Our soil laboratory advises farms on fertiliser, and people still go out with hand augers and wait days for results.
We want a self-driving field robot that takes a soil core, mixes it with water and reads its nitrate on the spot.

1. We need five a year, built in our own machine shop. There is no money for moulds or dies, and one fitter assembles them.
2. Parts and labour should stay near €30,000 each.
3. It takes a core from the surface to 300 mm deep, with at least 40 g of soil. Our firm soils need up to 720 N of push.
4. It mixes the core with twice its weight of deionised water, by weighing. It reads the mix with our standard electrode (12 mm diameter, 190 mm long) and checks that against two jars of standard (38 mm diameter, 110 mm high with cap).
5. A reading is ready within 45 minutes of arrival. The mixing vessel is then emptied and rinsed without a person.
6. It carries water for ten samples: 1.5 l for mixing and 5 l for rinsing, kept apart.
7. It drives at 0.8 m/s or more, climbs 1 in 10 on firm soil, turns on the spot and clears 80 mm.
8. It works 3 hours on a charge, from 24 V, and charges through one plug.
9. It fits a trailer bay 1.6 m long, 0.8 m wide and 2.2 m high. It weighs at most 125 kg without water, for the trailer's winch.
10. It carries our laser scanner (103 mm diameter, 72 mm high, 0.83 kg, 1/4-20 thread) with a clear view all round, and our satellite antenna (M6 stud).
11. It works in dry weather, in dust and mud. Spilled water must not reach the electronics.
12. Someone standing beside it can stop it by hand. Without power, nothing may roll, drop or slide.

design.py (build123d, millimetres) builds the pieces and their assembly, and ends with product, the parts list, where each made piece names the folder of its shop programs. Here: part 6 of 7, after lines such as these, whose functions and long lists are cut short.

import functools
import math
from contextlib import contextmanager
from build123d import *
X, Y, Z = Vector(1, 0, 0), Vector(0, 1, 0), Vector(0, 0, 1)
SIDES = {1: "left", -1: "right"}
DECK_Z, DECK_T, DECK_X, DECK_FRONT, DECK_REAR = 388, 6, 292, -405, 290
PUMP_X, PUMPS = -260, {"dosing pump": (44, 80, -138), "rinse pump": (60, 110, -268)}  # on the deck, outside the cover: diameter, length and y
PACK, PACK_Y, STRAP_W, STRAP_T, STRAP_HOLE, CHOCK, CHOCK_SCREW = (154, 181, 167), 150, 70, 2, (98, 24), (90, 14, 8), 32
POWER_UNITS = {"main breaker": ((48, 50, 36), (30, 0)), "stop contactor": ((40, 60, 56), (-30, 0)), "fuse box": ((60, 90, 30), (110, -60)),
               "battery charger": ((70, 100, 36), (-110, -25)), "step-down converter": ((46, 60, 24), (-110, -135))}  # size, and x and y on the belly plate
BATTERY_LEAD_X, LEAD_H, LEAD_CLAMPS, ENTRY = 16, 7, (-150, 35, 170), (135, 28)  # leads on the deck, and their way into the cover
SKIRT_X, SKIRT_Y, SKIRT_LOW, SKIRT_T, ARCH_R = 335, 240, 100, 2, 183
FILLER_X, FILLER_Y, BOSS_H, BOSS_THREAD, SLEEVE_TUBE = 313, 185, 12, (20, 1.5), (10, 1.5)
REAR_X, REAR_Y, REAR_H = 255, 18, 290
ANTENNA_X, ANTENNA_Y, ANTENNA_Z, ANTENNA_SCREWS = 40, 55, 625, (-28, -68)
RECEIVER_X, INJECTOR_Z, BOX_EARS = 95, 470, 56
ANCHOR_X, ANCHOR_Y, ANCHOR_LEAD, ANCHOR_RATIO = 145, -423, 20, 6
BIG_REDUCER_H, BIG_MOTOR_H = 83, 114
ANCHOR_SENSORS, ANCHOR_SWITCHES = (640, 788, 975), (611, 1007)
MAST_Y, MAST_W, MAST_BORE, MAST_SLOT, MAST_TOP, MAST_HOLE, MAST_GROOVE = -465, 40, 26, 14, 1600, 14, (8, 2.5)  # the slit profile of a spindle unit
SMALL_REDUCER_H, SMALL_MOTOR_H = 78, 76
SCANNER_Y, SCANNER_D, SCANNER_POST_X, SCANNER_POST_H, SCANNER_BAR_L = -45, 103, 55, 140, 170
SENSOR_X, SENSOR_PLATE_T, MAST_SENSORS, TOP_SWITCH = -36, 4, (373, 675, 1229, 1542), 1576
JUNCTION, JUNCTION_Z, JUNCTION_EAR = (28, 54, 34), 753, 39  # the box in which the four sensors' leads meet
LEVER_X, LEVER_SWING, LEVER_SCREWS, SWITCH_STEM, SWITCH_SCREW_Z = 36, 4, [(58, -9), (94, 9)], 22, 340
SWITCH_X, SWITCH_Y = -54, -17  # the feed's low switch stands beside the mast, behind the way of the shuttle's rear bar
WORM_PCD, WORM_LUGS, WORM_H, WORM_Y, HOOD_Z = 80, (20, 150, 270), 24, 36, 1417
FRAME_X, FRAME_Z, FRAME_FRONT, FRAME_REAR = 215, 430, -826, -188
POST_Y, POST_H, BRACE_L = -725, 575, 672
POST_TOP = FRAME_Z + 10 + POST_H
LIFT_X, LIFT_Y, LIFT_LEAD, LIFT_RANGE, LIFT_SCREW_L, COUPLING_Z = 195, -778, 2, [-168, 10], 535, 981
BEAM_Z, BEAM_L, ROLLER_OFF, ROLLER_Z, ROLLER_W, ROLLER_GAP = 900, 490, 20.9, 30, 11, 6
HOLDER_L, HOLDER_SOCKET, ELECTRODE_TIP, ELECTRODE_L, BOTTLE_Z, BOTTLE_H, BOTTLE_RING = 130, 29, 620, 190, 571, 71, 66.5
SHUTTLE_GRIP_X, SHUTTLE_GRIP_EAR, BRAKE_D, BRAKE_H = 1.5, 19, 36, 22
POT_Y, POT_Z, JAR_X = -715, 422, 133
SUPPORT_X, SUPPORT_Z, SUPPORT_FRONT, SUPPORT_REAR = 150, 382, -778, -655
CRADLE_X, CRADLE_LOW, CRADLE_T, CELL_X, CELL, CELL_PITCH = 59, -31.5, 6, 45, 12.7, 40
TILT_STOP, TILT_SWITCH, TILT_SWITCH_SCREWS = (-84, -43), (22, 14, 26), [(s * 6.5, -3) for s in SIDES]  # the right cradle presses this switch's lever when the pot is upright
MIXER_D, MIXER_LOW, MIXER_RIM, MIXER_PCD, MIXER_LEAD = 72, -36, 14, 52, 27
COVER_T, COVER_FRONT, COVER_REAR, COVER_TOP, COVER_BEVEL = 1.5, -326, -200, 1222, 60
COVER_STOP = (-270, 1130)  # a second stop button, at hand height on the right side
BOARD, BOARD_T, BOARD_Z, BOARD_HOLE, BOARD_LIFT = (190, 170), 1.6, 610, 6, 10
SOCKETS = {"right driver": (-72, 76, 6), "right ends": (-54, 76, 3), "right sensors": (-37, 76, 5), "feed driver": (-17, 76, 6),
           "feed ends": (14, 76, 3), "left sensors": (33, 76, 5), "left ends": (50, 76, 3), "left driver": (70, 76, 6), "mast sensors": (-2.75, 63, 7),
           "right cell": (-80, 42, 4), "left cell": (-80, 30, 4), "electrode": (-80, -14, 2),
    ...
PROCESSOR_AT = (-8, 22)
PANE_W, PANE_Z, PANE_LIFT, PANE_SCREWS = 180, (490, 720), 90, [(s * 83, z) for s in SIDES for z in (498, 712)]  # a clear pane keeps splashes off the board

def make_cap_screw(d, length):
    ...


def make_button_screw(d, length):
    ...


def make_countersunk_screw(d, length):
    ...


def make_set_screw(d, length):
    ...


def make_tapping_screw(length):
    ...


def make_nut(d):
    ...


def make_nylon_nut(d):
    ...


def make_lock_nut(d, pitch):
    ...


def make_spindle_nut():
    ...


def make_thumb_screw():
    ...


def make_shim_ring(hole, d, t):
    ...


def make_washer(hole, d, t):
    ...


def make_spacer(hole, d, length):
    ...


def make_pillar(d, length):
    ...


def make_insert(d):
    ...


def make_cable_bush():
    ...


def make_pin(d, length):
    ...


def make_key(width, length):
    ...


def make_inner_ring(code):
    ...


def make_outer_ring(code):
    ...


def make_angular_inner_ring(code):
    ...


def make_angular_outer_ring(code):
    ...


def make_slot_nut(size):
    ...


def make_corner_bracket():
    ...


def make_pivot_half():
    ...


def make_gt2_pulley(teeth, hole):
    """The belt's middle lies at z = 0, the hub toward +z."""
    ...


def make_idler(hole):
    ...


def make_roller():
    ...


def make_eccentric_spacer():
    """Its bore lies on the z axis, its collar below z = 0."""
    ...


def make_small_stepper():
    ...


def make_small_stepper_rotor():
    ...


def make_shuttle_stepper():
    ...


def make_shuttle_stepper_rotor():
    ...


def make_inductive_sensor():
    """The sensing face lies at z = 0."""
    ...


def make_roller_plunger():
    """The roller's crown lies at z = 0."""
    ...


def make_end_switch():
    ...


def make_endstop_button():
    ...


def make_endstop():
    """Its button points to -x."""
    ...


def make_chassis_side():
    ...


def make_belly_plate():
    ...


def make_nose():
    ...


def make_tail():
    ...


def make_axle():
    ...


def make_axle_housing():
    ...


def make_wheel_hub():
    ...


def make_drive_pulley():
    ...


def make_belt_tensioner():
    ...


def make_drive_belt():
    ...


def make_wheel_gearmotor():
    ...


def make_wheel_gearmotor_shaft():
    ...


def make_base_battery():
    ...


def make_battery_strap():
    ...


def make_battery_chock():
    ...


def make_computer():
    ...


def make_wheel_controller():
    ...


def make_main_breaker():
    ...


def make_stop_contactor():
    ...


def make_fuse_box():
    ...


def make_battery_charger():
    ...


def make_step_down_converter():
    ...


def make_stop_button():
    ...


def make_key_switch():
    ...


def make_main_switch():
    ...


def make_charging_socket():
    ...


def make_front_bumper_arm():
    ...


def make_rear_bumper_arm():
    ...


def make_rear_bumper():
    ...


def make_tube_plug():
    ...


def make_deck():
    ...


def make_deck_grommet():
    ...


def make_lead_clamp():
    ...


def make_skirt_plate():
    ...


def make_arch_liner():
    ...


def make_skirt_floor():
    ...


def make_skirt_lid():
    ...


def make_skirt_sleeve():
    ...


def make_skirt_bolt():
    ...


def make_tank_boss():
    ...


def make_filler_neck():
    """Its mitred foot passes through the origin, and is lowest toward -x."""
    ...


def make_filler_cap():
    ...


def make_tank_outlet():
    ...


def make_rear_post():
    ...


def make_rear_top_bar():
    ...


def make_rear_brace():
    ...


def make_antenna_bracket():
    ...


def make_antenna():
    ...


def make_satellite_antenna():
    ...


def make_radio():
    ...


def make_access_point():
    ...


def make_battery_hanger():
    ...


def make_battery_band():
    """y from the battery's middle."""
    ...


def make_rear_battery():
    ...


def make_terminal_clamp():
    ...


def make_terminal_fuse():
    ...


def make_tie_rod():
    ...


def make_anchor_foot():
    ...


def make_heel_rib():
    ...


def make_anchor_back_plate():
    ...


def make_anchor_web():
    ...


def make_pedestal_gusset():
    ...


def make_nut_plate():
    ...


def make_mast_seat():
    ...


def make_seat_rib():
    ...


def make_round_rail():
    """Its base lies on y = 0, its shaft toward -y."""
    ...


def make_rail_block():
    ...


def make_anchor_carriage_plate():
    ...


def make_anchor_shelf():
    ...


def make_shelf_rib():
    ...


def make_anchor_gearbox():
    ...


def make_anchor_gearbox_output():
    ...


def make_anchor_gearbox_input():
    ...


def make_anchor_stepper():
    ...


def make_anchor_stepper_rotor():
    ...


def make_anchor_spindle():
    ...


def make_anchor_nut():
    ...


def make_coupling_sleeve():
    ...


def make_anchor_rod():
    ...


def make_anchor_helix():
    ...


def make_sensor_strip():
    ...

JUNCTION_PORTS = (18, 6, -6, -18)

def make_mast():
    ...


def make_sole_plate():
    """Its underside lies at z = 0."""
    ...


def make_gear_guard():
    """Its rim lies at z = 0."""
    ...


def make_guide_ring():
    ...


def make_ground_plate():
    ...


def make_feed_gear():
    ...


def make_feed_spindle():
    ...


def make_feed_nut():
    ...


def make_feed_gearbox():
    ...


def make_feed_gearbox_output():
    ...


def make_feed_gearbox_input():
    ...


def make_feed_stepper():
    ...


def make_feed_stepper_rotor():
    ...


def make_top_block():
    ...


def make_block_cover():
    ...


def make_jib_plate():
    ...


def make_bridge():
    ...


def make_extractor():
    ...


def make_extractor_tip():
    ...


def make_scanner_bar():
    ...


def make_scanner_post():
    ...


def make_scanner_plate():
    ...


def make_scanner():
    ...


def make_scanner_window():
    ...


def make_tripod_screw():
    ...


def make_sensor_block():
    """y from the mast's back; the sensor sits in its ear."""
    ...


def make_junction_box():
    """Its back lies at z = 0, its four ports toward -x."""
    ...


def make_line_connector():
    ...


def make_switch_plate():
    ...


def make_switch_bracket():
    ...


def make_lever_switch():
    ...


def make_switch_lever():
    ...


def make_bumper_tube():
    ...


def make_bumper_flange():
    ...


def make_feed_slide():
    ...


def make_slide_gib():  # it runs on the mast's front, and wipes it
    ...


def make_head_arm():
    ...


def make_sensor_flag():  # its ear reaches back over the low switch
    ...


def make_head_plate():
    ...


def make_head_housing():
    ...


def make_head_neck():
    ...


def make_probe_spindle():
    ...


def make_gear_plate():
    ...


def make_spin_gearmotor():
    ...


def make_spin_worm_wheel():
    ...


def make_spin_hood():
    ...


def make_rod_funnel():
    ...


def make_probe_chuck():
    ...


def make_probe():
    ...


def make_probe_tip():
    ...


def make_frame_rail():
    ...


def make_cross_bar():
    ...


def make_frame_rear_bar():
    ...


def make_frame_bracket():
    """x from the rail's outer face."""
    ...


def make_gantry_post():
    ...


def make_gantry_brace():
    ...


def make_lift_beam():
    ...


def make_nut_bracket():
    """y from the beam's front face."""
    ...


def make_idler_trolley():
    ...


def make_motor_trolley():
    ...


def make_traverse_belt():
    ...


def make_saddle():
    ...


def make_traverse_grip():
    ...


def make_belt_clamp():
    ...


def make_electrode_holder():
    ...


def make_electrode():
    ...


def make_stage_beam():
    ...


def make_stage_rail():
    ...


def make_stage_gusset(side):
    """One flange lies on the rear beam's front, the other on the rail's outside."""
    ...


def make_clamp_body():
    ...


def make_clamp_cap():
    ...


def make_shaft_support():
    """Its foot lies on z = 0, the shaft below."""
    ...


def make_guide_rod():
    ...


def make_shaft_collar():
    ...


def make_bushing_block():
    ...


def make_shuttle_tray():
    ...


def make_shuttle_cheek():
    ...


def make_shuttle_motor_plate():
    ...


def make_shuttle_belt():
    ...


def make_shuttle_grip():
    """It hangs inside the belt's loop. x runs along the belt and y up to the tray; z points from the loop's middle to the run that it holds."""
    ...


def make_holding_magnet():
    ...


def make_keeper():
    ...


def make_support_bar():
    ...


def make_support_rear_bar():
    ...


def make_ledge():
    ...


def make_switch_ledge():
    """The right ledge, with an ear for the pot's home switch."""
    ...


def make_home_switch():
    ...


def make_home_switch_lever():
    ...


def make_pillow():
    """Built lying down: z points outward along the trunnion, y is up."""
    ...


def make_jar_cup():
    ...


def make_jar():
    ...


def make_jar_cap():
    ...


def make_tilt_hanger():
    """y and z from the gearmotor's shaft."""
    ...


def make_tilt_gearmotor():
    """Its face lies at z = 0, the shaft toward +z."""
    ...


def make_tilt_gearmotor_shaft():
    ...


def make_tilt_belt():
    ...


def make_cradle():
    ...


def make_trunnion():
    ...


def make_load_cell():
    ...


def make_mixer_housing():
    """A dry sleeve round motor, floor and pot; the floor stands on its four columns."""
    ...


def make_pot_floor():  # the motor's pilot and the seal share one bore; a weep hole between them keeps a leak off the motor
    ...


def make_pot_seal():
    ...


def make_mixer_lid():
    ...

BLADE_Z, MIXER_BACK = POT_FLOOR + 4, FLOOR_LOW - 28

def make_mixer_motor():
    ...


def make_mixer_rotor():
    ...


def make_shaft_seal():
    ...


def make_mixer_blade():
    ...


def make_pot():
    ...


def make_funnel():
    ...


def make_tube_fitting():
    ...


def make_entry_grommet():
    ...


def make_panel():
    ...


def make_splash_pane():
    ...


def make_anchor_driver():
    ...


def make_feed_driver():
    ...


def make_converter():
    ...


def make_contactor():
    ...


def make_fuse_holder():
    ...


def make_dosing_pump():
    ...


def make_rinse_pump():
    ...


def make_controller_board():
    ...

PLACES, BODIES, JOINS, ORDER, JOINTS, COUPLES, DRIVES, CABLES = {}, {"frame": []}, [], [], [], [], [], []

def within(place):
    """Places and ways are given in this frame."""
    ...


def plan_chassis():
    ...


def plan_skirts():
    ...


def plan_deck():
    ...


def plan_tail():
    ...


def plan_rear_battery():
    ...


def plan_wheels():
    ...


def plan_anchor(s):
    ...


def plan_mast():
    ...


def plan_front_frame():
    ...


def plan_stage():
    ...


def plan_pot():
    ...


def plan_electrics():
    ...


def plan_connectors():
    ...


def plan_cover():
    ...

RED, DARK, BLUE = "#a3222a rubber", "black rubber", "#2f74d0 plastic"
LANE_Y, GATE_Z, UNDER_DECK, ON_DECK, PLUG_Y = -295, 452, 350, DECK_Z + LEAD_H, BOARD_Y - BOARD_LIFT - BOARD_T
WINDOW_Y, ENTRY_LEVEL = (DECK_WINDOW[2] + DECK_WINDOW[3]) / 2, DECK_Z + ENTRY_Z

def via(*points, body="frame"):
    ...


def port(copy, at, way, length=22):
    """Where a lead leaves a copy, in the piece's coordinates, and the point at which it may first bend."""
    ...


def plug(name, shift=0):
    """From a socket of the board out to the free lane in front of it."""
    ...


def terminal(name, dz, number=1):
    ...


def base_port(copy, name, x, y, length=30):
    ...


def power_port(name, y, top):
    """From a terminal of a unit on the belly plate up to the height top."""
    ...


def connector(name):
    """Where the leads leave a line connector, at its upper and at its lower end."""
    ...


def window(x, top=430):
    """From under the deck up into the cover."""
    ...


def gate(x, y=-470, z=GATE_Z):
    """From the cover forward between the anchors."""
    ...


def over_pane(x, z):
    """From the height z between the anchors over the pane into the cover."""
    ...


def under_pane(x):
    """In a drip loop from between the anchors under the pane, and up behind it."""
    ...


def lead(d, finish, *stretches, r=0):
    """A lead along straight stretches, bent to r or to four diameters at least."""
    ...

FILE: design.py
def plan_base_leads():
    controller, computer = (functools.partial(base_port, copy, name) for copy, name in (("Wheel controller-1", "controller"), ("Computer-1", "computer")))
    breaker, contactor, fuses, charger, step_down = (functools.partial(power_port, name) for name in POWER_UNITS)
    for k, s in enumerate(SIDES, 1):
        lead(6, RED if s > 0 else DARK, port("Base battery-1", (s * 55, -75, PACK[2] + 8), Z, 26), breaker(13, 331)[::-1] if s > 0 else via((-20, -10, 322)) + fuses(33, 322)[::-1])
        lead(7, DARK, controller(s * 45, 30, 100), via((s * 110, 20, 270)), port(f"Wheel gearmotor-{k}", (0, -91, 59), Z, 46)[::-1])
        lead(4, DARK, controller(s * 45, -45, 75), port(f"Wheel gearmotor-{k}", (0, -207, 50), Z, 30)[::-1])
        lead(4, RED, controller(s * 45, -10, 88), port(f"Wheel gearmotor-{k}", (0, -184, 56), Z, 37)[::-1])
        lead(4, DARK, port("Stop button-1" if s > 0 else "Key switch-1", (0, 0, -30), -Z, 25), via((s * 150, 200, 295), (s * 150, 0, 295)), (fuses(15, 295) if s > 0 else contactor(10, 295))[::-1])
        post, x = port("Terminal fuse-1", (0, -17, 14), -Y, 35) if s > 0 else port("Terminal clamp-1", (0, -28, 9), -Y, 30), s * BATTERY_LEAD_X
        lead(8, RED if s > 0 else DARK, post, via((x, 300, ON_DECK + 6), (x, 222, ON_DECK + 6), (x, 188, ON_DECK), (x, LEAD_CLAMPS[0] - 10, ON_DECK), (x, COVER_REAR + 12, ENTRY_LEVEL), (x, LANE_Y + 30, ENTRY_LEVEL), (s * 130, LANE_Y + 20, 430), (s * 130, LANE_Y, 520), (s * 130, LANE_Y, 760)), terminal("contactor" if s > 0 else "converter", -28)[::-1])
    lead(6, RED, breaker(-2, 230), contactor(-2, 230)[::-1])
    for s, end in zip(SIDES, (fuses(24, 310), breaker(-13, 310))):
        x = 165 + 5 * s
        lead(6, RED, port("Main switch-1", (5 * s, 0, -30), -Z, 22), via((x, 265, 245), (x, 190, 310), (x, 30, 310)), end[::-1])
    lead(4, DARK, contactor(4, 210), fuses(-26, 210)[::-1])
    lead(6, RED, contactor(-16, 235), controller(-20, 50, 65)[::-1])
    lead(6, DARK, fuses(-32, 215), controller(20, 50, 45)[::-1])
    lead(5, DARK, port("Charging socket-1", (0, 0, -30), -Z, 15), via((-165, 290, 260), (-165, 200, 310), (-165, -40, 310)), fuses(6, 310)[::-1])
    lead(5, DARK, fuses(-3, 290), computer(-20, 46, 110)[::-1])
    lead(5, DARK, fuses(-12, 282), charger(-30, 282)[::-1])
    lead(4, DARK, fuses(-21, 228), step_down(12, 228)[::-1])
    lead(4, DARK, step_down(-12, 215), computer(-80, 46, 35)[::-1])
    lead(4, DARK, controller(0, -40, 60), computer(0, 46, 50)[::-1])
    lead(5, DARK, contactor(-9, UNDER_DECK), via((100, -40, UNDER_DECK)), window(100), via((112, LANE_Y, 470), (112, LANE_Y, 800)), terminal("contactor", -2)[::-1])
    lead(5, RED, charger(0, UNDER_DECK - 10), via((108, -60, UNDER_DECK - 10)), window(108), via((120, LANE_Y, 470), (120, LANE_Y, 770), (-4, LANE_Y + 12, 790)), terminal("fuse holder", -11)[::-1])
    lead(5, DARK, charger(-15, UNDER_DECK - 10), via((-88, -80, UNDER_DECK - 10)), window(-88)[1:], via((-120, LANE_Y + 12, 470), (-120, LANE_Y + 12, 750)), terminal("converter", -37)[::-1])
    lead(4, DARK, port("Stop button-2", (0, 0, -30), -Z, 25), via((-112, LANE_Y, COVER_STOP[1]), (-112, LANE_Y, 470)), window(-100)[::-1], via((-100, -40, UNDER_DECK)), contactor(18, UNDER_DECK)[::-1])
    lead(4, DARK, port("Stop button-1", (6, 0, -30), -Z, 20), via((140, 235, UNDER_DECK), (-140, 235, UNDER_DECK)), port("Key switch-1", (6, 0, -30), -Z, 20)[::-1])
    lead(4, DARK, computer(-60, 46, 170), window(-60)[1:], via((-60, -262, 470), (-60, -262, BOARD_Z + PROCESSOR_AT[1]), (-60, PLUG_Y - 4, BOARD_Z + PROCESSOR_AT[1]), (PROCESSOR_AT[0] - 27, PLUG_Y - 4, BOARD_Z + PROCESSOR_AT[1])))
    rear, top = REAR_Y + 20, DECK_Z + REAR_H
    ways = ((40, via((40, -60, ON_DECK), (REAR_X - 21, 0, ON_DECK), (REAR_X - 21, rear + 3, 430), (REAR_X - 45, rear + 6, 600), (RECEIVER_X + 30, rear + 30, top + 12)) + port("Radio-1", (35, -20, 12), X, 25)[::-1]),
            (-40, via((-40, -60, ON_DECK), (25 - REAR_X, rear + 15, ON_DECK), (50 - REAR_X, rear + 15, INJECTOR_Z - 30)) + port("Access point-1", (-20, -30, 15), -X, 30)[::-1]),
            (-75, via((-75, -80, ON_DECK), (21 - REAR_X, -6, ON_DECK), (21 - REAR_X, -6, top - 20), (-REAR_X, -45, top - 10)) + port("Satellite antenna-1", (0, -39, 16), -Y - Z, 15)[::-1]))
    for x, way in ways:
        lead(5, DARK, computer(x, 46, 170), via((x, WINDOW_Y, UNDER_DECK), (x, WINDOW_Y, ENTRY_LEVEL), (x, -160, ENTRY_LEVEL)), way)
    lead(5, DARK, port("Access point-1", (-20, 30, 15), -X, 35), via((55 - REAR_X, rear, top - 36), (REAR_X - 50, rear + 2, top - 36), (REAR_X - 30, REAR_Y + ANTENNA_Y, 590), (REAR_X - 20, REAR_Y + 105, 575), (REAR_X + ANTENNA_X, REAR_Y + 105, 560)), port("Antenna-1", (0, 0, -22), -Z, 45)[::-1])
    mast = via((20, LANE_Y, 500), (20, LANE_Y, 730), (-3, -345, 870), (-3, -430, 950), (-3, -430, 1575), (8, -404, 1620), (36, -404, 1690), (56, -462, 1735))
    coil = via((92, -468, 1770), (50, -468, 1830), (-25, -462, 1850), (-55, -462, 1790), (20, -455, 1765), (45, -425, 1810), (0, -405, 1835))
    lead(6, DARK, computer(20, 46, 170), window(20)[1:], mast, coil, port("Scanner-1", (0, SCANNER_D / 2 + 12, 9), Y, 40)[::-1], r=35)


def plan_drive_leads():
    lead(6, RED, terminal("contactor", 12), terminal("converter", 8)[::-1])
    lead(4, RED, terminal("contactor", -15), terminal("fuse holder", -4)[::-1])
    lead(4, RED, terminal("contactor", 25), terminal("fuse holder", 11)[::-1])
    lead(4, RED, terminal("fuse holder", 4), via((104, -286, 800), (104, -282, 560)), plug("supply", -2)[::-1])
    lead(4, DARK, terminal("converter", -20), via((99, -290, 785), (99, -282, 550)), plug("supply", 2)[::-1])
    drivers = {"left": ("anchor driver", 1), "right": ("anchor driver", 2), "feed": ("feed driver", 1)}
    for k, (axis, (name, number)) in enumerate(drivers.items()):
        lead(5, DARK, terminal("converter", 22 + 7 * k), via((-30 - 12 * k, LANE_Y, 890 + 8 * k)), terminal(name, -38, number)[::-1])
        lead(4, DARK, plug(axis + " driver"), via((0.6 * SOCKETS[axis + " driver"][0], -284, 900)), terminal(name, -15, number)[::-1])
    for k, (s, side) in enumerate(SIDES.items(), 1):
        outlet = port(f"Anchor stepper-{k}", (0, 49, BIG_MOTOR_H - 11), Y, 30)
        tied = via((s * 86, LANE_Y, 1110), (s * 86, -372, 1110))  # a cable tie holds it to the sensor strip's top; the loop gives the carriage its stroke
        loop = via((s * 86, -372, 1020), (s * 66, ANCHOR_Y, 1020), body=side + " anchor")
        lead(7, DARK, terminal("anchor driver", 20, k), tied, loop, outlet[::-1])
        for n, z in enumerate(ANCHOR_SENSORS):
            way = via((s * (12 + 5 * n), LANE_Y - 8, z)) if n else over_pane(s * 13.5, z)
            lead(4, DARK, port(f"Inductive sensor-{3 * k - 2 + n}", (0, 0, 60), Z, 22 - 5 * n), way, plug(side + " sensors", 4 * n - 4)[::-1])
        for n, z in enumerate(ANCHOR_SWITCHES):
            way = via((s * 42, LANE_Y, z)) if n else over_pane(s * 36.5, z + 25)
            lead(4, DARK, port(f"End switch-{2 * k - 1 + n}", (20, 0, SWITCH_STEM + 24), Z, 16), way, plug(side + " ends", 4 * n - 2)[::-1])
    upper, lower = connector("feed motor")
    lead(6, DARK, terminal("feed driver", 20), via((30, -330, 920), (46, -372, 860)), upper[::-1])
    lead(6, DARK, lower, via((50, -425, GATE_Z), (62, -425, 350)), port("Feed stepper-1", (0, 34.5, SMALL_MOTOR_H - 11), Y, 28)[::-1])
    w, length, h = JUNCTION
    for n, (z, y) in enumerate(zip(MAST_SENSORS, JUNCTION_PORTS)):
        x, outer = -42 if n in (0, 3) else -30, -412
        way = via((x, outer, z + 45 * (1 if z < JUNCTION_Z else -1)), (x, outer, JUNCTION_Z - y))
        lead(4, DARK, port(f"Inductive sensor-{7 + n}", (0, 0, 60), Z, 16), way if n in (0, 3) else way[1:], port("Junction box-1", (-w / 2 - 5, y, h - 9), -X, 10)[::-1])
    upper, lower = connector("mast sensors")
    lead(5, DARK, port("Junction box-1", (0, -length / 2 - 6, h - 9), -Y, 45), via((17, -385, 831)), upper[::-1])
    lead(5, DARK, lower, under_pane(-14), plug("mast sensors")[::-1])
    upper, lower = connector("feed top switch")
    lead(4, RED, port("Lever switch-1", (114, 7, 0), X, 14), via((122, -450, 1548), (44, -428, 1552), (36, -428, 1440), (4, -430, 1340), (4, -430, 1020), (12, -372, 930)), upper[::-1])
    lead(4, RED, lower, under_pane(30), plug("feed ends", 2)[::-1])
    lead(4, DARK, port("End switch-5", (25, 0, SWITCH_STEM + 24), Z, 20), via((SWITCH_X, -425, 305), (-50, -425, 360)), gate(-50, -425)[::-1], plug("feed ends", -2)[::-1])
    tied = via((-48, LANE_Y, 750), (-44, -434, 750), (-44, -434, MAST_SENSORS[2] + 36), (-68, -455, MAST_SENSORS[2] + 36))  # a cable tie holds it to the third sensor
    loop = via((-68, -455, 840), (-68, -515, 840))  # it hangs free, and gives the head its stroke
    head = via((-68, -515, 1355), (-24, -505, 1372), body="feed")
    lead(4, DARK, plug("spin"), tied, loop, head, port("Spin gearmotor-1", (-8, WORM_Y + 10, WORM_H / 2 - 4), Y * 0.3 - Z, 14)[::-1])


def plan_gantry_leads():
    def harness(name, k):
        """One lead of the bundle that runs from the cover over to the gantry's top bar."""
        u, v = 3.4 * (k % 3), 3.4 * (k // 3)
        return plug(name) + via((-50 - u, LANE_Y - v, 860), (-50 - u, LANE_Y - v, 990), (-50 - u, LANE_Y - v, 1028 + v), (-50 - u, -470, 1028 + v), (-120 - u, POST_Y + 40, 1022 + v))

    small_socket = lambda number: port(f"Small stepper-{number}", (0, 26.2, 33.5), Y, 18)[::-1]
    behind, over = POST_Y + 14, POST_TOP + 3
    lead(3.5, RED, harness("right lift", 2), small_socket(3))
    lead(3.5, DARK, harness("left lift", 0), via((-90, POST_Y + 4, over), (130, POST_Y + 4, over)), small_socket(2))
    for k, number in ((1, 5), (5, 4)):
        low = via((-236, behind + 16, 900), (-236, behind + 16, BEAM_Z + LIFT_RANGE[0] - 46)) if number == 4 else []
        lead(3.5, DARK, harness("lift stops", k), via((-170, behind + 10, 945), (-240, behind + 14, 945)), low, port(f"Endstop-{number}", (-10, 10 if number == 5 else -10, 5), Y if number == 5 else -Y, 14)[::-1])
    for shift, finish, number in ((0, RED, 3), (3.5, DARK, 2)):
        hanging = via((-124, -700, 1004), (-140, -700, 950), (-110, -700, 860), (-155, -700, 750), (-100, -700, 690))
        back = via((20, -700, 690), (80, -690, 760), (180, -700, 935), body="lift") if number == 3 else via((-170, -700, 800), (-180, -705, 915), body="lift")
        lead(3, finish, harness("traverse stops", 3 + (shift > 0)), [(body, p + Vector(shift, 0, shift)) for body, p in hanging], back, port(f"Endstop-{number}", (-10, 10 if number == 3 else -10, 5), Y if number == 3 else -Y, 22)[::-1], r=70)
    lead(5, DARK, plug("electrode"), gate(-56, -440, PANE_Z[0] - 30), via((-72, -490, 520), (-72, -600, 620), (-20, -635, 635), (-68, -640, 700), (0, -640, 840), (-18, -650, 985)), via((100, -690, 975), body="traverse"), port("Electrode-1", (0, 0, ELECTRODE_L), Z, 150)[::-1], r=60)
    rail = 14 - FRAME_X
    lead(4, RED, plug("traverse"), gate(-86), via((rail, -480, 446), (-228, -660, 446), (-240, -692, 500), (-240, -692, 760)), small_socket(1), r=30)


def plan_shuttle_leads():
    rail = FRAME_X - 14
    lead(4, DARK, plug("shuttle"), gate(-68, -434), via((-68, -434, 290), (-58, -482, 272)), port("Shuttle stepper-1", (0, 26.2, 33.5), Y, 21)[::-1])
    lead(3, RED, plug("shuttle brake"), gate(-73, -434), via((-73, -434, 310), (-66, -472, 290)), port("Shuttle stepper-1", (0, BRAKE_D / 2, 38 + BRAKE_H / 2), Y, 21)[::-1])
    lead(3, DARK, plug("shuttle stop"), gate(-82), via((-rail, -478, 436), (-rail, -720, 430), (-rail - 12, -750, 330), (-rail - 12, -820, 280), (-156, -843, 282)), port("Endstop-1", (-10, 10, 5), Y, 11)[::-1])
    lead(3, RED, plug("magnet"), gate(82), via((rail, -478, 436), (rail, -720, 430), (170, -790, 400)), port("Holding magnet-1", (0, -9, 12), -Y, 25)[::-1])
    for k, (name, finish) in enumerate((("tilt", RED), ("mixer", DARK), ("right cell", RED), ("left cell", RED), ("tilt stop", DARK))):
        x = -78 + 4 * k
        tied = via((3 - rail, -455, 444 - 3 * k)) + via((-174, SUPPORT_REAR + 25, 356 - 3 * k), body="shuttle")  # cable ties at the rail and at the shuttle's corner, which lie farthest apart with the shuttle at the top
        way = plug(name) + gate(x, -478, GATE_Z + 8) + tied
        arch = via((x - 30, SUPPORT_REAR + 25, 350), (x - 30, SUPPORT_REAR + 12, 385), (x - 30, SUPPORT_REAR + 5, 470), body="shuttle") + via((x + 2, POT_Y + 42, 470), (x + 2, POT_Y + 42, 390 + 5 * k), body="tilt")  # a free loop lets the pot tip
        end = {"tilt": port("Tilt gearmotor-1", (62, 0, -12.5), X, 23),
               "mixer": port("Mixer motor-1", (0, 21.5, MIXER_BACK + 18), Y, MIXER_LEAD - 21.5) + port("Mixer lid-1", (0, MIXER_LEAD, 0), -Z, 12)[1:] + via((-50, POT_Y + 20, 378), body="tilt") + arch[::-1],
               "right cell": port("Load cell-2", (0, 27.5, CELL / 2), Y, 12) + arch[::-1],
               "left cell": port("Load cell-1", (0, 27.5, CELL / 2), Y, 16) + arch[::-1],
               "tilt stop": port("Home switch-1", (-TILT_SWITCH[0] / 2, -3, 6), -X, 16) + via((-120, POT_Y - 50, 380), (-120, POT_Y - 30, 350), (-120, SUPPORT_REAR + 25, 344), body="shuttle")}[name]
        lead(3, finish, way, end[::-1], r=20)


def plan_tubes():
    """Water stays outside the cover: both pumps stand on the deck, and their tubes cross it behind the cover to the left rail."""
    for k, (s, (name, (d, length, _))) in enumerate(zip(SIDES, PUMPS.items()), 1):
        copy, entry, across, side = f"{name.capitalize()}-1", -92 - 16 * k, -134 + 8 * k, 234 + 7 * k
        inlet, outlet = (port(copy, (n * d / 4, -length / 3, d + 8), Z, 30) for n in (-1, 1))
        supply = port(copy, (d / 2 - 4, length / 3, d / 2 - 2), X, 14)
        lead(3, RED, plug(name), via((entry, -272, 470), (entry, -272, ENTRY_LEVEL), (entry, -166 + 4 * k, ENTRY_LEVEL), (-196, -166 + 4 * k, ENTRY_LEVEL)), supply[::-1])
        crossing = via((270, -110, ENTRY_LEVEL + 4), (-200, -110, ENTRY_LEVEL + 4), (inlet[1][1].X, -110, inlet[1][1].Z)) if s > 0 else via((-FILLER_X, -FILLER_Y - 40, inlet[1][1].Z))
        lead(6, BLUE, port(f"Tank outlet-{k}", (0, 0, 14), Z, 30), crossing, inlet[::-1])
        lead(6, BLUE, port(f"Tank outlet-{k}", (0, 0, -9), -Z, 25), via((s * FILLER_X, -120, 325), (s * FILLER_X, -50, 205), (s * FILLER_X, -20, SKIRT_LOW + SKIRT_T + 4)))  # dip tube
        onward = via((-230, across, outlet[1][1].Z), (-170, across, ENTRY_LEVEL + 4), (side, across, ENTRY_LEVEL + 4), (side, -320, ENTRY_LEVEL), (side, -440, 446), (side - 20, -560, 450), (150, -620, 450 + 7 * k))
        lead(6, BLUE, outlet, onward, port(f"Tube fitting-{k}", (0, 0, 17), Z, 40)[::-1], r=30)


def plan_cables():
    plan_base_leads()
    plan_drive_leads()
    plan_gantry_leads()
    plan_shuttle_leads()
    plan_tubes()


def plan():
    plan_chassis()
    plan_skirts()
    plan_deck()
    plan_tail()
    plan_rear_battery()
    for s in SIDES:
        with within(Pos(s * ANCHOR_X, ANCHOR_Y)):
            plan_anchor(s)
    plan_electrics()
    with within(Pos(0, MAST_Y)):
        plan_mast()
    plan_stage()
    with within(Pos(0, POT_Y, POT_Z)):
        plan_pot()
    plan_front_frame()
    plan_connectors()
    plan_cover()
    plan_cables()
    return plan_wheels()


if __name__ == "__main__":
    tyres = plan()
    assembly = Compound(children=[
        *[at * make_belly_plate() for at in PLACES["Belly plate"]],  # Belly plate
        *[at * make_base_battery() for at in PLACES["Base battery"]],  # Base battery
        *[at * make_battery_strap() for at in PLACES["Battery strap"]],  # Battery strap
        *[at * make_button_screw(5, 12) for at in PLACES["Button screw M5x12"]],  # Button screw M5x12
        *[at * make_nylon_nut(5) for at in PLACES["Nylon nut M5"]],  # Nylon nut M5
        *[at * make_battery_chock() for at in PLACES["Battery chock"]],  # Battery chock
        *[at * make_button_screw(5, 10) for at in PLACES["Button screw M5x10"]],  # Button screw M5x10
        *[at * make_chassis_side() for at in PLACES["Chassis side"]],  # Chassis side
        *[at * make_axle() for at in PLACES["Axle"]],  # Axle
        *[at * make_inner_ring("6004") for at in PLACES["Inner ring 6004"]],  # Inner ring 6004
        *[at * make_outer_ring("6004") for at in PLACES["Outer ring 6004"]],  # Outer ring 6004
        *[at * make_axle_housing() for at in PLACES["Axle housing"]],  # Axle housing
        *[at * make_cap_screw(5, 16) for at in PLACES["Cap screw M5x16"]],  # Cap screw M5x16
        *[at * make_spacer(20.1, 26, 5) for at in PLACES["Spacer 20.1x26x5"]],  # Spacer 20.1x26x5
        *[at * make_key(6, 63) for at in PLACES["Key 6x63"]],  # Key 6x63
        *[at * make_key(6, 28) for at in PLACES["Key 6x28"]],  # Key 6x28
        *[at * make_drive_pulley() for at in PLACES["Drive pulley"]],  # Drive pulley
        *[at * make_set_screw(5, 6) for at in PLACES["Set screw M5x6"]],  # Set screw M5x6
        *[at * make_wheel_hub() for at in PLACES["Wheel hub"]],  # Wheel hub
        *[at * make_washer(8.4, 30, 3) for at in PLACES["Washer 8.4x30x3"]],  # Washer 8.4x30x3
        *[at * make_cap_screw(8, 16) for at in PLACES["Cap screw M8x16"]],  # Cap screw M8x16
        *[at * make_belt_tensioner() for at in PLACES["Belt tensioner"]],  # Belt tensioner
        *[at * make_drive_belt() for at in PLACES["Drive belt"]],  # Drive belt
        *[at * make_washer(8.4, 24, 2) for at in PLACES["Washer 8.4x24x2"]],  # Washer 8.4x24x2
        *[at * make_button_screw(8, 25) for at in PLACES["Button screw M8x25"]],  # Button screw M8x25
        *[at * make_wheel_gearmotor() for at in PLACES["Wheel gearmotor"]],  # Wheel gearmotor
        *[at * make_wheel_gearmotor_shaft() for at in PLACES["Wheel gearmotor shaft"]],  # Wheel gearmotor shaft
        *[at * make_spacer(8.4, 20, 57) for at in PLACES["Spacer 8.4x20x57"]],  # Spacer 8.4x20x57
        *[at * make_button_screw(8, 80) for at in PLACES["Button screw M8x80"]],  # Button screw M8x80
        *[at * make_button_screw(6, 12) for at in PLACES["Button screw M6x12"]],  # Button screw M6x12
        *[at * make_computer() for at in PLACES["Computer"]],  # Computer
        *[at * make_button_screw(4, 10) for at in PLACES["Button screw M4x10"]],  # Button screw M4x10
        *[at * make_wheel_controller() for at in PLACES["Wheel controller"]],  # Wheel controller

        *[at * make_main_breaker() for at in PLACES["Main breaker"]],  # Main breaker
        *[at * make_stop_contactor() for at in PLACES["Stop contactor"]],  # Stop contactor
        *[at * make_fuse_box() for at in PLACES["Fuse box"]],  # Fuse box
        *[at * make_battery_charger() for at in PLACES["Battery charger"]],  # Battery charger
        *[at * make_step_down_converter() for at in PLACES["Step-down converter"]],  # Step-down converter
        *[at * make_nose() for at in PLACES["Nose"]],  # Nose
        *[at * make_tail() for at in PLACES["Tail"]],  # Tail
        *[at * make_stop_button() for at in PLACES["Stop button"]],  # Stop button
        *[at * make_lock_nut(22, 1) for at in PLACES["Lock nut M22x1"]],  # Lock nut M22x1
        *[at * make_key_switch() for at in PLACES["Key switch"]],  # Key switch
        *[at * make_charging_socket() for at in PLACES["Charging socket"]],  # Charging socket
        *[at * make_main_switch() for at in PLACES["Main switch"]],  # Main switch
        *[at * make_rear_bumper() for at in PLACES["Rear bumper"]],  # Rear bumper
        *[at * make_rear_bumper_arm() for at in PLACES["Rear bumper arm"]],  # Rear bumper arm
        *[at * make_tube_plug() for at in PLACES["Tube plug"]],  # Tube plug
        *[at * make_skirt_plate() for at in PLACES["Skirt plate"]],  # Skirt plate
        *[at * make_skirt_floor() for at in PLACES["Skirt floor"]],  # Skirt floor
        *[at * make_arch_liner() for at in PLACES["Arch liner"]],  # Arch liner
        *[at * make_skirt_lid() for at in PLACES["Skirt lid"]],  # Skirt lid
        *[at * make_skirt_sleeve() for at in PLACES["Skirt sleeve"]],  # Skirt sleeve
        *[at * make_tank_boss() for at in PLACES["Tank boss"]],  # Tank boss
        *[at * make_filler_neck() for at in PLACES["Filler neck"]],  # Filler neck
        *[at * make_washer(6.4, 17, 3) for at in PLACES["Washer 6.4x17x3"]],  # Washer 6.4x17x3
        *[at * make_skirt_bolt() for at in PLACES["Skirt bolt"]],  # Skirt bolt
        *[at * make_filler_cap() for at in PLACES["Filler cap"]],  # Filler cap
        *[at * make_tank_outlet() for at in PLACES["Tank outlet"]],  # Tank outlet
        *[at * make_deck() for at in PLACES["Deck"]],  # Deck
        *[at * make_deck_grommet() for at in PLACES["Deck grommet"]],  # Deck grommet
        *[at * make_entry_grommet() for at in PLACES["Entry grommet"]],  # Entry grommet
        *[at * make_lead_clamp() for at in PLACES["Lead clamp"]],  # Lead clamp
        *[at * make_button_screw(5, 20) for at in PLACES["Button screw M5x20"]],  # Button screw M5x20
        *[at * make_anchor_foot() for at in PLACES["Anchor foot"]],  # Anchor foot
        *[at * make_anchor_web() for at in PLACES["Anchor web"]],  # Anchor web
        *[at * make_mast_seat() for at in PLACES["Mast seat"]],  # Mast seat
        *[at * make_seat_rib() for at in PLACES["Seat rib"]],  # Seat rib
        *[at * make_anchor_back_plate() for at in PLACES["Anchor back plate"]],  # Anchor back plate
        *[at * make_pedestal_gusset() for at in PLACES["Pedestal gusset"]],  # Pedestal gusset
        *[at * make_nut_plate() for at in PLACES["Nut plate"]],  # Nut plate
        *[at * make_heel_rib() for at in PLACES["Heel rib"]],  # Heel rib
        *[at * make_button_screw(6, 14) for at in PLACES["Button screw M6x14"]],  # Button screw M6x14
        *[at * make_rear_post() for at in PLACES["Rear post"]],  # Rear post
        *[at * make_countersunk_screw(6, 16) for at in PLACES["Countersunk screw M6x16"]],  # Countersunk screw M6x16
        *[at * make_button_screw(5, 16) for at in PLACES["Button screw M5x16"]],  # Button screw M5x16
        *[at * make_dosing_pump() for at in PLACES["Dosing pump"]],  # Dosing pump
        *[at * make_button_screw(4, 8) for at in PLACES["Button screw M4x8"]],  # Button screw M4x8
        *[at * make_rinse_pump() for at in PLACES["Rinse pump"]],  # Rinse pump
        *[at * make_rear_top_bar() for at in PLACES["Rear top bar"]],  # Rear top bar
        *[at * make_slot_nut(30) for at in PLACES["Slot nut 30"]],  # Slot nut 30
        *[at * make_corner_bracket() for at in PLACES["Corner bracket"]],  # Corner bracket
        *[at * make_pivot_half() for at in PLACES["Pivot half"]],  # Pivot half
        *[at * make_washer(5.3, 9, 1) for at in PLACES["Washer 5.3x9x1"]],  # Washer 5.3x9x1
        *[at * make_rear_brace() for at in PLACES["Rear brace"]],  # Rear brace
        *[at * make_button_screw(5, 25) for at in PLACES["Button screw M5x25"]],  # Button screw M5x25
        *[at * make_nut(5) for at in PLACES["Nut M5"]],  # Nut M5
        *[at * make_battery_hanger() for at in PLACES["Battery hanger"]],  # Battery hanger
        *[at * make_washer(6.4, 12, 1) for at in PLACES["Washer 6.4x12x1"]],  # Washer 6.4x12x1
        *[at * make_antenna_bracket() for at in PLACES["Antenna bracket"]],  # Antenna bracket
        *[at * make_antenna() for at in PLACES["Antenna"]],  # Antenna
        *[at * make_lock_nut(16, 1.5) for at in PLACES["Lock nut M16x1.5"]],  # Lock nut M16x1.5
        *[at * make_satellite_antenna() for at in PLACES["Satellite antenna"]],  # Satellite antenna
        *[at * make_radio() for at in PLACES["Radio"]],  # Radio
        *[at * make_access_point() for at in PLACES["Access point"]],  # Access point
        *[at * make_rear_battery() for at in PLACES["Rear battery"]],  # Rear battery
        *[at * make_terminal_fuse() for at in PLACES["Terminal fuse"]],  # Terminal fuse
        *[at * make_terminal_clamp() for at in PLACES["Terminal clamp"]],  # Terminal clamp
        *[at * make_battery_band() for at in PLACES["Battery band"]],  # Battery band
        *[at * make_tie_rod() for at in PLACES["Tie rod"]],  # Tie rod
        *[at * make_nylon_nut(6) for at in PLACES["Nylon nut M6"]],  # Nylon nut M6
        *[at * make_round_rail() for at in PLACES["Round rail"]],  # Round rail
        *[at * make_cap_screw(5, 12) for at in PLACES["Cap screw M5x12"]],  # Cap screw M5x12
        *[at * make_pillar(5, 95) for at in PLACES["Pillar M5x95"]],  # Pillar M5x95
        *[at * make_cap_screw(5, 20) for at in PLACES["Cap screw M5x20"]],  # Cap screw M5x20
        *[at * make_anchor_nut() for at in PLACES["Anchor nut"]],  # Anchor nut
        *[at * make_anchor_spindle() for at in PLACES["Anchor spindle"]],  # Anchor spindle
        *[at * make_washer(5.3, 12, 1) for at in PLACES["Washer 5.3x12x1"]],  # Washer 5.3x12x1
        *[at * make_anchor_carriage_plate() for at in PLACES["Anchor carriage plate"]],  # Anchor carriage plate
        *[at * make_anchor_shelf() for at in PLACES["Anchor shelf"]],  # Anchor shelf
        *[at * make_shelf_rib() for at in PLACES["Shelf rib"]],  # Shelf rib
        *[at * make_rail_block() for at in PLACES["Rail block"]],  # Rail block
        *[at * make_anchor_gearbox() for at in PLACES["Anchor gearbox"]],  # Anchor gearbox
        *[at * make_anchor_gearbox_output() for at in PLACES["Anchor gearbox output"]],  # Anchor gearbox output
        *[at * make_anchor_gearbox_input() for at in PLACES["Anchor gearbox input"]],  # Anchor gearbox input
        *[at * make_anchor_stepper() for at in PLACES["Anchor stepper"]],  # Anchor stepper
        *[at * make_anchor_stepper_rotor() for at in PLACES["Anchor stepper rotor"]],  # Anchor stepper rotor
        *[at * make_cap_screw(6, 20) for at in PLACES["Cap screw M6x20"]],  # Cap screw M6x20
        *[at * make_cap_screw(6, 16) for at in PLACES["Cap screw M6x16"]],  # Cap screw M6x16
        *[at * make_coupling_sleeve() for at in PLACES["Coupling sleeve"]],  # Coupling sleeve
        *[at * make_pin(6, 26) for at in PLACES["Pin 6x26"]],  # Pin 6x26
        *[at * make_anchor_rod() for at in PLACES["Anchor rod"]],  # Anchor rod
        *[at * make_anchor_helix() for at in PLACES["Anchor helix"]],  # Anchor helix
        *[at * make_sensor_strip() for at in PLACES["Sensor strip"]],  # Sensor strip
        *[at * make_inductive_sensor() for at in PLACES["Inductive sensor"]],  # Inductive sensor
        *[at * make_lock_nut(12, 1) for at in PLACES["Lock nut M12x1"]],  # Lock nut M12x1
        *[at * make_end_switch() for at in PLACES["End switch"]],  # End switch
        *[at * make_roller_plunger() for at in PLACES["Roller plunger"]],  # Roller plunger
        *[at * make_button_screw(4, 12) for at in PLACES["Button screw M4x12"]],  # Button screw M4x12
        *[at * make_panel() for at in PLACES["Panel"]],  # Panel
        *[at * make_anchor_driver() for at in PLACES["Anchor driver"]],  # Anchor driver
        *[at * make_nylon_nut(4) for at in PLACES["Nylon nut M4"]],  # Nylon nut M4
        *[at * make_feed_driver() for at in PLACES["Feed driver"]],  # Feed driver
        *[at * make_converter() for at in PLACES["Converter"]],  # Converter
        *[at * make_contactor() for at in PLACES["Contactor"]],  # Contactor
        *[at * make_fuse_holder() for at in PLACES["Fuse holder"]],  # Fuse holder
        *[at * make_pillar(3, 10) for at in PLACES["Pillar M3x10"]],  # Pillar M3x10
        *[at * make_button_screw(3, 6) for at in PLACES["Button screw M3x6"]],  # Button screw M3x6
        *[at * make_controller_board() for at in PLACES["Controller board"]],  # Controller board
        *[at * make_pillar(4, 90) for at in PLACES["Pillar M4x90"]],  # Pillar M4x90
        *[at * make_splash_pane() for at in PLACES["Splash pane"]],  # Splash pane
        *[at * make_mast() for at in PLACES["Mast"]],  # Mast
        *[at * make_sole_plate() for at in PLACES["Sole plate"]],  # Sole plate
        *[at * make_angular_inner_ring("7200") for at in PLACES["Inner ring 7200"]],  # Inner ring 7200
        *[at * make_angular_outer_ring("7200") for at in PLACES["Outer ring 7200"]],  # Outer ring 7200
        *[at * make_feed_slide() for at in PLACES["Feed slide"]],  # Feed slide
        *[at * make_feed_spindle() for at in PLACES["Feed spindle"]],  # Feed spindle
        *[at * make_feed_nut() for at in PLACES["Feed nut"]],  # Feed nut
        *[at * make_top_block() for at in PLACES["Top block"]],  # Top block
        *[at * make_shim_ring(10, 16, 1) for at in PLACES["Shim ring 10x16"]],  # Shim ring 10x16
        *[at * make_cap_screw(5, 50) for at in PLACES["Cap screw M5x50"]],  # Cap screw M5x50
        *[at * make_spacer(10.1, 16, 6) for at in PLACES["Spacer 10.1x16x6"]],  # Spacer 10.1x16x6
        *[at * make_spindle_nut() for at in PLACES["Spindle nut"]],  # Spindle nut
        *[at * make_feed_gearbox() for at in PLACES["Feed gearbox"]],  # Feed gearbox
        *[at * make_feed_gearbox_output() for at in PLACES["Feed gearbox output"]],  # Feed gearbox output
        *[at * make_feed_gearbox_input() for at in PLACES["Feed gearbox input"]],  # Feed gearbox input
        *[at * make_feed_stepper() for at in PLACES["Feed stepper"]],  # Feed stepper
        *[at * make_feed_stepper_rotor() for at in PLACES["Feed stepper rotor"]],  # Feed stepper rotor
        *[at * make_key(3, 14) for at in PLACES["Key 3x14"]],  # Key 3x14
        *[at * make_feed_gear() for at in PLACES["Feed gear"]],  # Feed gear
        *[at * make_nylon_nut(8) for at in PLACES["Nylon nut M8"]],  # Nylon nut M8
        *[at * make_gear_guard() for at in PLACES["Gear guard"]],  # Gear guard
        *[at * make_guide_ring() for at in PLACES["Guide ring"]],  # Guide ring
        *[at * make_ground_plate() for at in PLACES["Ground plate"]],  # Ground plate
        *[at * make_block_cover() for at in PLACES["Block cover"]],  # Block cover
        *[at * make_cap_screw(4, 10) for at in PLACES["Cap screw M4x10"]],  # Cap screw M4x10
        *[at * make_jib_plate() for at in PLACES["Jib plate"]],  # Jib plate
        *[at * make_bridge() for at in PLACES["Bridge"]],  # Bridge
        *[at * make_sensor_block() for at in PLACES["Sensor block"]],  # Sensor block
        *[at * make_set_screw(5, 25) for at in PLACES["Set screw M5x25"]],  # Set screw M5x25
        *[at * make_cap_screw(5, 30) for at in PLACES["Cap screw M5x30"]],  # Cap screw M5x30
        *[at * make_junction_box() for at in PLACES["Junction box"]],  # Junction box
        *[at * make_line_connector() for at in PLACES["Line connector"]],  # Line connector
        *[at * make_switch_plate() for at in PLACES["Switch plate"]],  # Switch plate
        *[at * make_lever_switch() for at in PLACES["Lever switch"]],  # Lever switch
        *[at * make_switch_lever() for at in PLACES["Switch lever"]],  # Switch lever
        *[at * make_cap_screw(4, 30) for at in PLACES["Cap screw M4x30"]],  # Cap screw M4x30
        *[at * make_switch_bracket() for at in PLACES["Switch bracket"]],  # Switch bracket
        *[at * make_shim_ring(6, 12, 0.5) for at in PLACES["Shim ring 6x12"]],  # Shim ring 6x12
        *[at * make_slide_gib() for at in PLACES["Slide gib"]],  # Slide gib
        *[at * make_head_arm() for at in PLACES["Head arm"]],  # Head arm
        *[at * make_spacer(4.2, 10, 14) for at in PLACES["Spacer 4.2x10x14"]],  # Spacer 4.2x10x14
        *[at * make_cap_screw(4, 25) for at in PLACES["Cap screw M4x25"]],  # Cap screw M4x25
        *[at * make_sensor_flag() for at in PLACES["Sensor flag"]],  # Sensor flag
        *[at * make_head_plate() for at in PLACES["Head plate"]],  # Head plate
        *[at * make_countersunk_screw(6, 60) for at in PLACES["Countersunk screw M6x60"]],  # Countersunk screw M6x60
        *[at * make_probe_spindle() for at in PLACES["Probe spindle"]],  # Probe spindle
        *[at * make_inner_ring("6003") for at in PLACES["Inner ring 6003"]],  # Inner ring 6003
        *[at * make_outer_ring("6003") for at in PLACES["Outer ring 6003"]],  # Outer ring 6003
        *[at * make_head_housing() for at in PLACES["Head housing"]],  # Head housing
        *[at * make_head_neck() for at in PLACES["Head neck"]],  # Head neck
        *[at * make_gear_plate() for at in PLACES["Gear plate"]],  # Gear plate
        *[at * make_countersunk_screw(4, 40) for at in PLACES["Countersunk screw M4x40"]],  # Countersunk screw M4x40
        *[at * make_countersunk_screw(5, 16) for at in PLACES["Countersunk screw M5x16"]],  # Countersunk screw M5x16
        *[at * make_spin_gearmotor() for at in PLACES["Spin gearmotor"]],  # Spin gearmotor
        *[at * make_spin_worm_wheel() for at in PLACES["Spin worm wheel"]],  # Spin worm wheel
        *[at * make_spin_hood() for at in PLACES["Spin hood"]],  # Spin hood
        *[at * make_button_screw(4, 40) for at in PLACES["Button screw M4x40"]],  # Button screw M4x40
        *[at * make_rod_funnel() for at in PLACES["Rod funnel"]],  # Rod funnel
        *[at * make_spacer(10.5, 14, 30) for at in PLACES["Spacer 10.5x14x30"]],  # Spacer 10.5x14x30
        *[at * make_nut(10) for at in PLACES["Nut M10"]],  # Nut M10
        *[at * make_extractor() for at in PLACES["Extractor"]],  # Extractor
        *[at * make_extractor_tip() for at in PLACES["Extractor tip"]],  # Extractor tip
        *[at * make_probe_chuck() for at in PLACES["Probe chuck"]],  # Probe chuck
        *[at * make_probe() for at in PLACES["Probe"]],  # Probe
        *[at * make_probe_tip() for at in PLACES["Probe tip"]],  # Probe tip
        *[at * make_scanner_post() for at in PLACES["Scanner post"]],  # Scanner post
        *[at * make_scanner_plate() for at in PLACES["Scanner plate"]],  # Scanner plate
        *[at * make_scanner() for at in PLACES["Scanner"]],  # Scanner
        *[at * make_scanner_window() for at in PLACES["Scanner window"]],  # Scanner window
        *[at * make_tripod_screw() for at in PLACES["Tripod screw"]],  # Tripod screw
        *[at * make_scanner_bar() for at in PLACES["Scanner bar"]],  # Scanner bar
        *[at * make_button_screw(5, 30) for at in PLACES["Button screw M5x30"]],  # Button screw M5x30
        *[at * make_bumper_tube() for at in PLACES["Bumper tube"]],  # Bumper tube
        *[at * make_bumper_flange() for at in PLACES["Bumper flange"]],  # Bumper flange
        *[at * make_front_bumper_arm() for at in PLACES["Front bumper arm"]],  # Front bumper arm
        *[at * make_stage_beam() for at in PLACES["Stage beam"]],  # Stage beam
        *[at * make_slot_nut(20) for at in PLACES["Slot nut 20"]],  # Slot nut 20
        *[at * make_stage_rail() for at in PLACES["Stage rail"]],  # Stage rail
        *[at * make_spacer(5.3, 14, 5) for at in PLACES["Spacer 5.3x14x5"]],  # Spacer 5.3x14x5
        *[at * make_button_screw(5, 8) for at in PLACES["Button screw M5x8"]],  # Button screw M5x8
        *[at * make_stage_gusset("Left") for at in PLACES["Left stage gusset"]],  # Left stage gusset
        *[at * make_cap_screw(5, 8) for at in PLACES["Cap screw M5x8"]],  # Cap screw M5x8
        *[at * make_clamp_body() for at in PLACES["Clamp body"]],  # Clamp body
        *[at * make_shaft_support() for at in PLACES["Shaft support"]],  # Shaft support
        *[at * make_stage_gusset("Right") for at in PLACES["Right stage gusset"]],  # Right stage gusset
        *[at * make_holding_magnet() for at in PLACES["Holding magnet"]],  # Holding magnet
        *[at * make_endstop() for at in PLACES["Endstop"]],  # Endstop
        *[at * make_endstop_button() for at in PLACES["Endstop button"]],  # Endstop button
        *[at * make_shuttle_motor_plate() for at in PLACES["Shuttle motor plate"]],  # Shuttle motor plate
        *[at * make_shuttle_stepper() for at in PLACES["Shuttle stepper"]],  # Shuttle stepper
        *[at * make_shuttle_stepper_rotor() for at in PLACES["Shuttle stepper rotor"]],  # Shuttle stepper rotor
        *[at * make_cap_screw(3, 8) for at in PLACES["Cap screw M3x8"]],  # Cap screw M3x8
        *[at * make_gt2_pulley(20, 5) for at in PLACES["Pulley 20T bore 5"]],  # Pulley 20T bore 5
        *[at * make_set_screw(3, 5) for at in PLACES["Set screw M3x5"]],  # Set screw M3x5
        *[at * make_spacer(5.1, 10, 16.0) for at in PLACES["Spacer 5.1x10x16.0"]],  # Spacer 5.1x10x16.0
        *[at * make_idler(5.1) for at in PLACES["Idler 5.1"]],  # Idler 5.1
        *[at * make_shuttle_tray() for at in PLACES["Shuttle tray"]],  # Shuttle tray
        *[at * make_bushing_block() for at in PLACES["Bushing block"]],  # Bushing block
        *[at * make_keeper() for at in PLACES["Keeper"]],  # Keeper
        *[at * make_button_screw(4, 14) for at in PLACES["Button screw M4x14"]],  # Button screw M4x14
        *[at * make_shuttle_grip() for at in PLACES["Shuttle grip"]],  # Shuttle grip
        *[at * make_tapping_screw(16) for at in PLACES["Tapping screw 2.9x16"]],  # Tapping screw 2.9x16
        *[at * make_shuttle_cheek() for at in PLACES["Shuttle cheek"]],  # Shuttle cheek
        *[at * make_button_screw(4, 16) for at in PLACES["Button screw M4x16"]],  # Button screw M4x16
        *[at * make_support_rear_bar() for at in PLACES["Support rear bar"]],  # Support rear bar
        *[at * make_support_bar() for at in PLACES["Support bar"]],  # Support bar
        *[at * make_ledge() for at in PLACES["Ledge"]],  # Ledge
        *[at * make_jar_cup() for at in PLACES["Jar cup"]],  # Jar cup
        *[at * make_countersunk_screw(4, 8) for at in PLACES["Countersunk screw M4x8"]],  # Countersunk screw M4x8
        *[at * make_switch_ledge() for at in PLACES["Switch ledge"]],  # Switch ledge
        *[at * make_tilt_hanger() for at in PLACES["Tilt hanger"]],  # Tilt hanger
        *[at * make_tilt_gearmotor() for at in PLACES["Tilt gearmotor"]],  # Tilt gearmotor
        *[at * make_tilt_gearmotor_shaft() for at in PLACES["Tilt gearmotor shaft"]],  # Tilt gearmotor shaft
        *[at * make_button_screw(3, 8) for at in PLACES["Button screw M3x8"]],  # Button screw M3x8
        *[at * make_gt2_pulley(30, 6) for at in PLACES["Pulley 30T bore 6"]],  # Pulley 30T bore 6
        *[at * make_set_screw(3, 6) for at in PLACES["Set screw M3x6"]],  # Set screw M3x6
        *[at * make_washer(4.3, 12, 1.6) for at in PLACES["Washer 4.3x12x1.6"]],  # Washer 4.3x12x1.6
        *[at * make_shaft_collar() for at in PLACES["Shaft collar"]],  # Shaft collar
        *[at * make_guide_rod() for at in PLACES["Guide rod"]],  # Guide rod
        *[at * make_cap_screw(4, 16) for at in PLACES["Cap screw M4x16"]],  # Cap screw M4x16
        *[at * make_set_screw(4, 5) for at in PLACES["Set screw M4x5"]],  # Set screw M4x5
        *[at * make_shuttle_belt() for at in PLACES["Shuttle belt"]],  # Shuttle belt
        *[at * make_belt_clamp() for at in PLACES["Belt clamp"]],  # Belt clamp
        *[at * make_tapping_screw(9.5) for at in PLACES["Tapping screw 2.9x9.5"]],  # Tapping screw 2.9x9.5
        *[at * make_clamp_cap() for at in PLACES["Clamp cap"]],  # Clamp cap
        *[at * make_mixer_housing() for at in PLACES["Mixer housing"]],  # Mixer housing
        *[at * make_insert(3) for at in PLACES["Insert M3"]],  # Insert M3
        *[at * make_pot_floor() for at in PLACES["Pot floor"]],  # Pot floor
        *[at * make_shaft_seal() for at in PLACES["Shaft seal"]],  # Shaft seal
        *[at * make_pot_seal() for at in PLACES["Pot seal"]],  # Pot seal
        *[at * make_mixer_motor() for at in PLACES["Mixer motor"]],  # Mixer motor
        *[at * make_mixer_rotor() for at in PLACES["Mixer rotor"]],  # Mixer rotor
        *[at * make_cap_screw(3, 10) for at in PLACES["Cap screw M3x10"]],  # Cap screw M3x10
        *[at * make_mixer_blade() for at in PLACES["Mixer blade"]],  # Mixer blade
        *[at * make_nylon_nut(3) for at in PLACES["Nylon nut M3"]],  # Nylon nut M3
        *[at * make_mixer_lid() for at in PLACES["Mixer lid"]],  # Mixer lid
        *[at * make_cable_bush() for at in PLACES["Cable bush"]],  # Cable bush
        *[at * make_cap_screw(3, 40) for at in PLACES["Cap screw M3x40"]],  # Cap screw M3x40
        *[at * make_load_cell() for at in PLACES["Load cell"]],  # Load cell
        *[at * make_washer(5.3, 10, 1) for at in PLACES["Washer 5.3x10x1"]],  # Washer 5.3x10x1
        *[at * make_cradle() for at in PLACES["Cradle"]],  # Cradle
        *[at * make_trunnion() for at in PLACES["Trunnion"]],  # Trunnion
        *[at * make_spacer(8.1, 12, 17) for at in PLACES["Spacer 8.1x12x17"]],  # Spacer 8.1x12x17
        *[at * make_inner_ring("608") for at in PLACES["Inner ring 608"]],  # Inner ring 608
        *[at * make_outer_ring("608") for at in PLACES["Outer ring 608"]],  # Outer ring 608
        *[at * make_pillow() for at in PLACES["Pillow"]],  # Pillow
        *[at * make_gt2_pulley(30, 8) for at in PLACES["Pulley 30T bore 8"]],  # Pulley 30T bore 8
        *[at * make_washer(8.1, 12, 1) for at in PLACES["Washer 8.1x12x1"]],  # Washer 8.1x12x1
        *[at * make_pot() for at in PLACES["Pot"]],  # Pot
        *[at * make_funnel() for at in PLACES["Funnel"]],  # Funnel
        *[at * make_thumb_screw() for at in PLACES["Thumb screw"]],  # Thumb screw
        *[at * make_insert(5) for at in PLACES["Insert M5"]],  # Insert M5
        *[at * make_tube_fitting() for at in PLACES["Tube fitting"]],  # Tube fitting
        *[at * make_cap_screw(4, 12) for at in PLACES["Cap screw M4x12"]],  # Cap screw M4x12
        *[at * make_tilt_belt() for at in PLACES["Tilt belt"]],  # Tilt belt
        *[at * make_home_switch() for at in PLACES["Home switch"]],  # Home switch
        *[at * make_home_switch_lever() for at in PLACES["Home switch lever"]],  # Home switch lever
        *[at * make_button_screw(3, 30) for at in PLACES["Button screw M3x30"]],  # Button screw M3x30
        *[at * make_jar() for at in PLACES["Jar"]],  # Jar
        *[at * make_jar_cap() for at in PLACES["Jar cap"]],  # Jar cap
        *[at * make_cross_bar() for at in PLACES["Cross bar"]],  # Cross bar
        *[at * make_frame_rear_bar() for at in PLACES["Frame rear bar"]],  # Frame rear bar
        *[at * make_frame_rail() for at in PLACES["Frame rail"]],  # Frame rail
        *[at * make_gantry_post() for at in PLACES["Gantry post"]],  # Gantry post
        *[at * make_gantry_brace() for at in PLACES["Gantry brace"]],  # Gantry brace
        *[at * make_frame_bracket() for at in PLACES["Frame bracket"]],  # Frame bracket
        *[at * make_lift_beam() for at in PLACES["Lift beam"]],  # Lift beam
        *[at * make_idler_trolley() for at in PLACES["Idler trolley"]],  # Idler trolley
        *[at * make_nut_bracket() for at in PLACES["Nut bracket"]],  # Nut bracket
        *[at * make_motor_trolley() for at in PLACES["Motor trolley"]],  # Motor trolley
        *[at * make_small_stepper() for at in PLACES["Small stepper"]],  # Small stepper
        *[at * make_small_stepper_rotor() for at in PLACES["Small stepper rotor"]],  # Small stepper rotor
        *[at * make_spacer(3.2, 6, 5.5) for at in PLACES["Spacer 3.2x6x5.5"]],  # Spacer 3.2x6x5.5
        *[at * make_idler(3.1) for at in PLACES["Idler 3.1"]],  # Idler 3.1
        *[at * make_spacer(3.2, 6, 3) for at in PLACES["Spacer 3.2x6x3"]],  # Spacer 3.2x6x3
        *[at * make_cap_screw(3, 25) for at in PLACES["Cap screw M3x25"]],  # Cap screw M3x25
        *[at * make_saddle() for at in PLACES["Saddle"]],  # Saddle
        *[at * make_electrode_holder() for at in PLACES["Electrode holder"]],  # Electrode holder
        *[at * make_tapping_screw(13) for at in PLACES["Tapping screw 2.9x13"]],  # Tapping screw 2.9x13
        *[at * make_electrode() for at in PLACES["Electrode"]],  # Electrode
        *[at * make_eccentric_spacer() for at in PLACES["Eccentric spacer"]],  # Eccentric spacer
        *[at * make_roller() for at in PLACES["Roller"]],  # Roller
        *[at * make_spacer(5.1, 9, 6) for at in PLACES["Spacer 5.1x9x6"]],  # Spacer 5.1x9x6
        *[at * make_traverse_grip() for at in PLACES["Traverse grip"]],  # Traverse grip
        *[at * make_traverse_belt() for at in PLACES["Traverse belt"]],  # Traverse belt
        *[at * make_cap_screw(3, 14) for at in PLACES["Cap screw M3x14"]],  # Cap screw M3x14
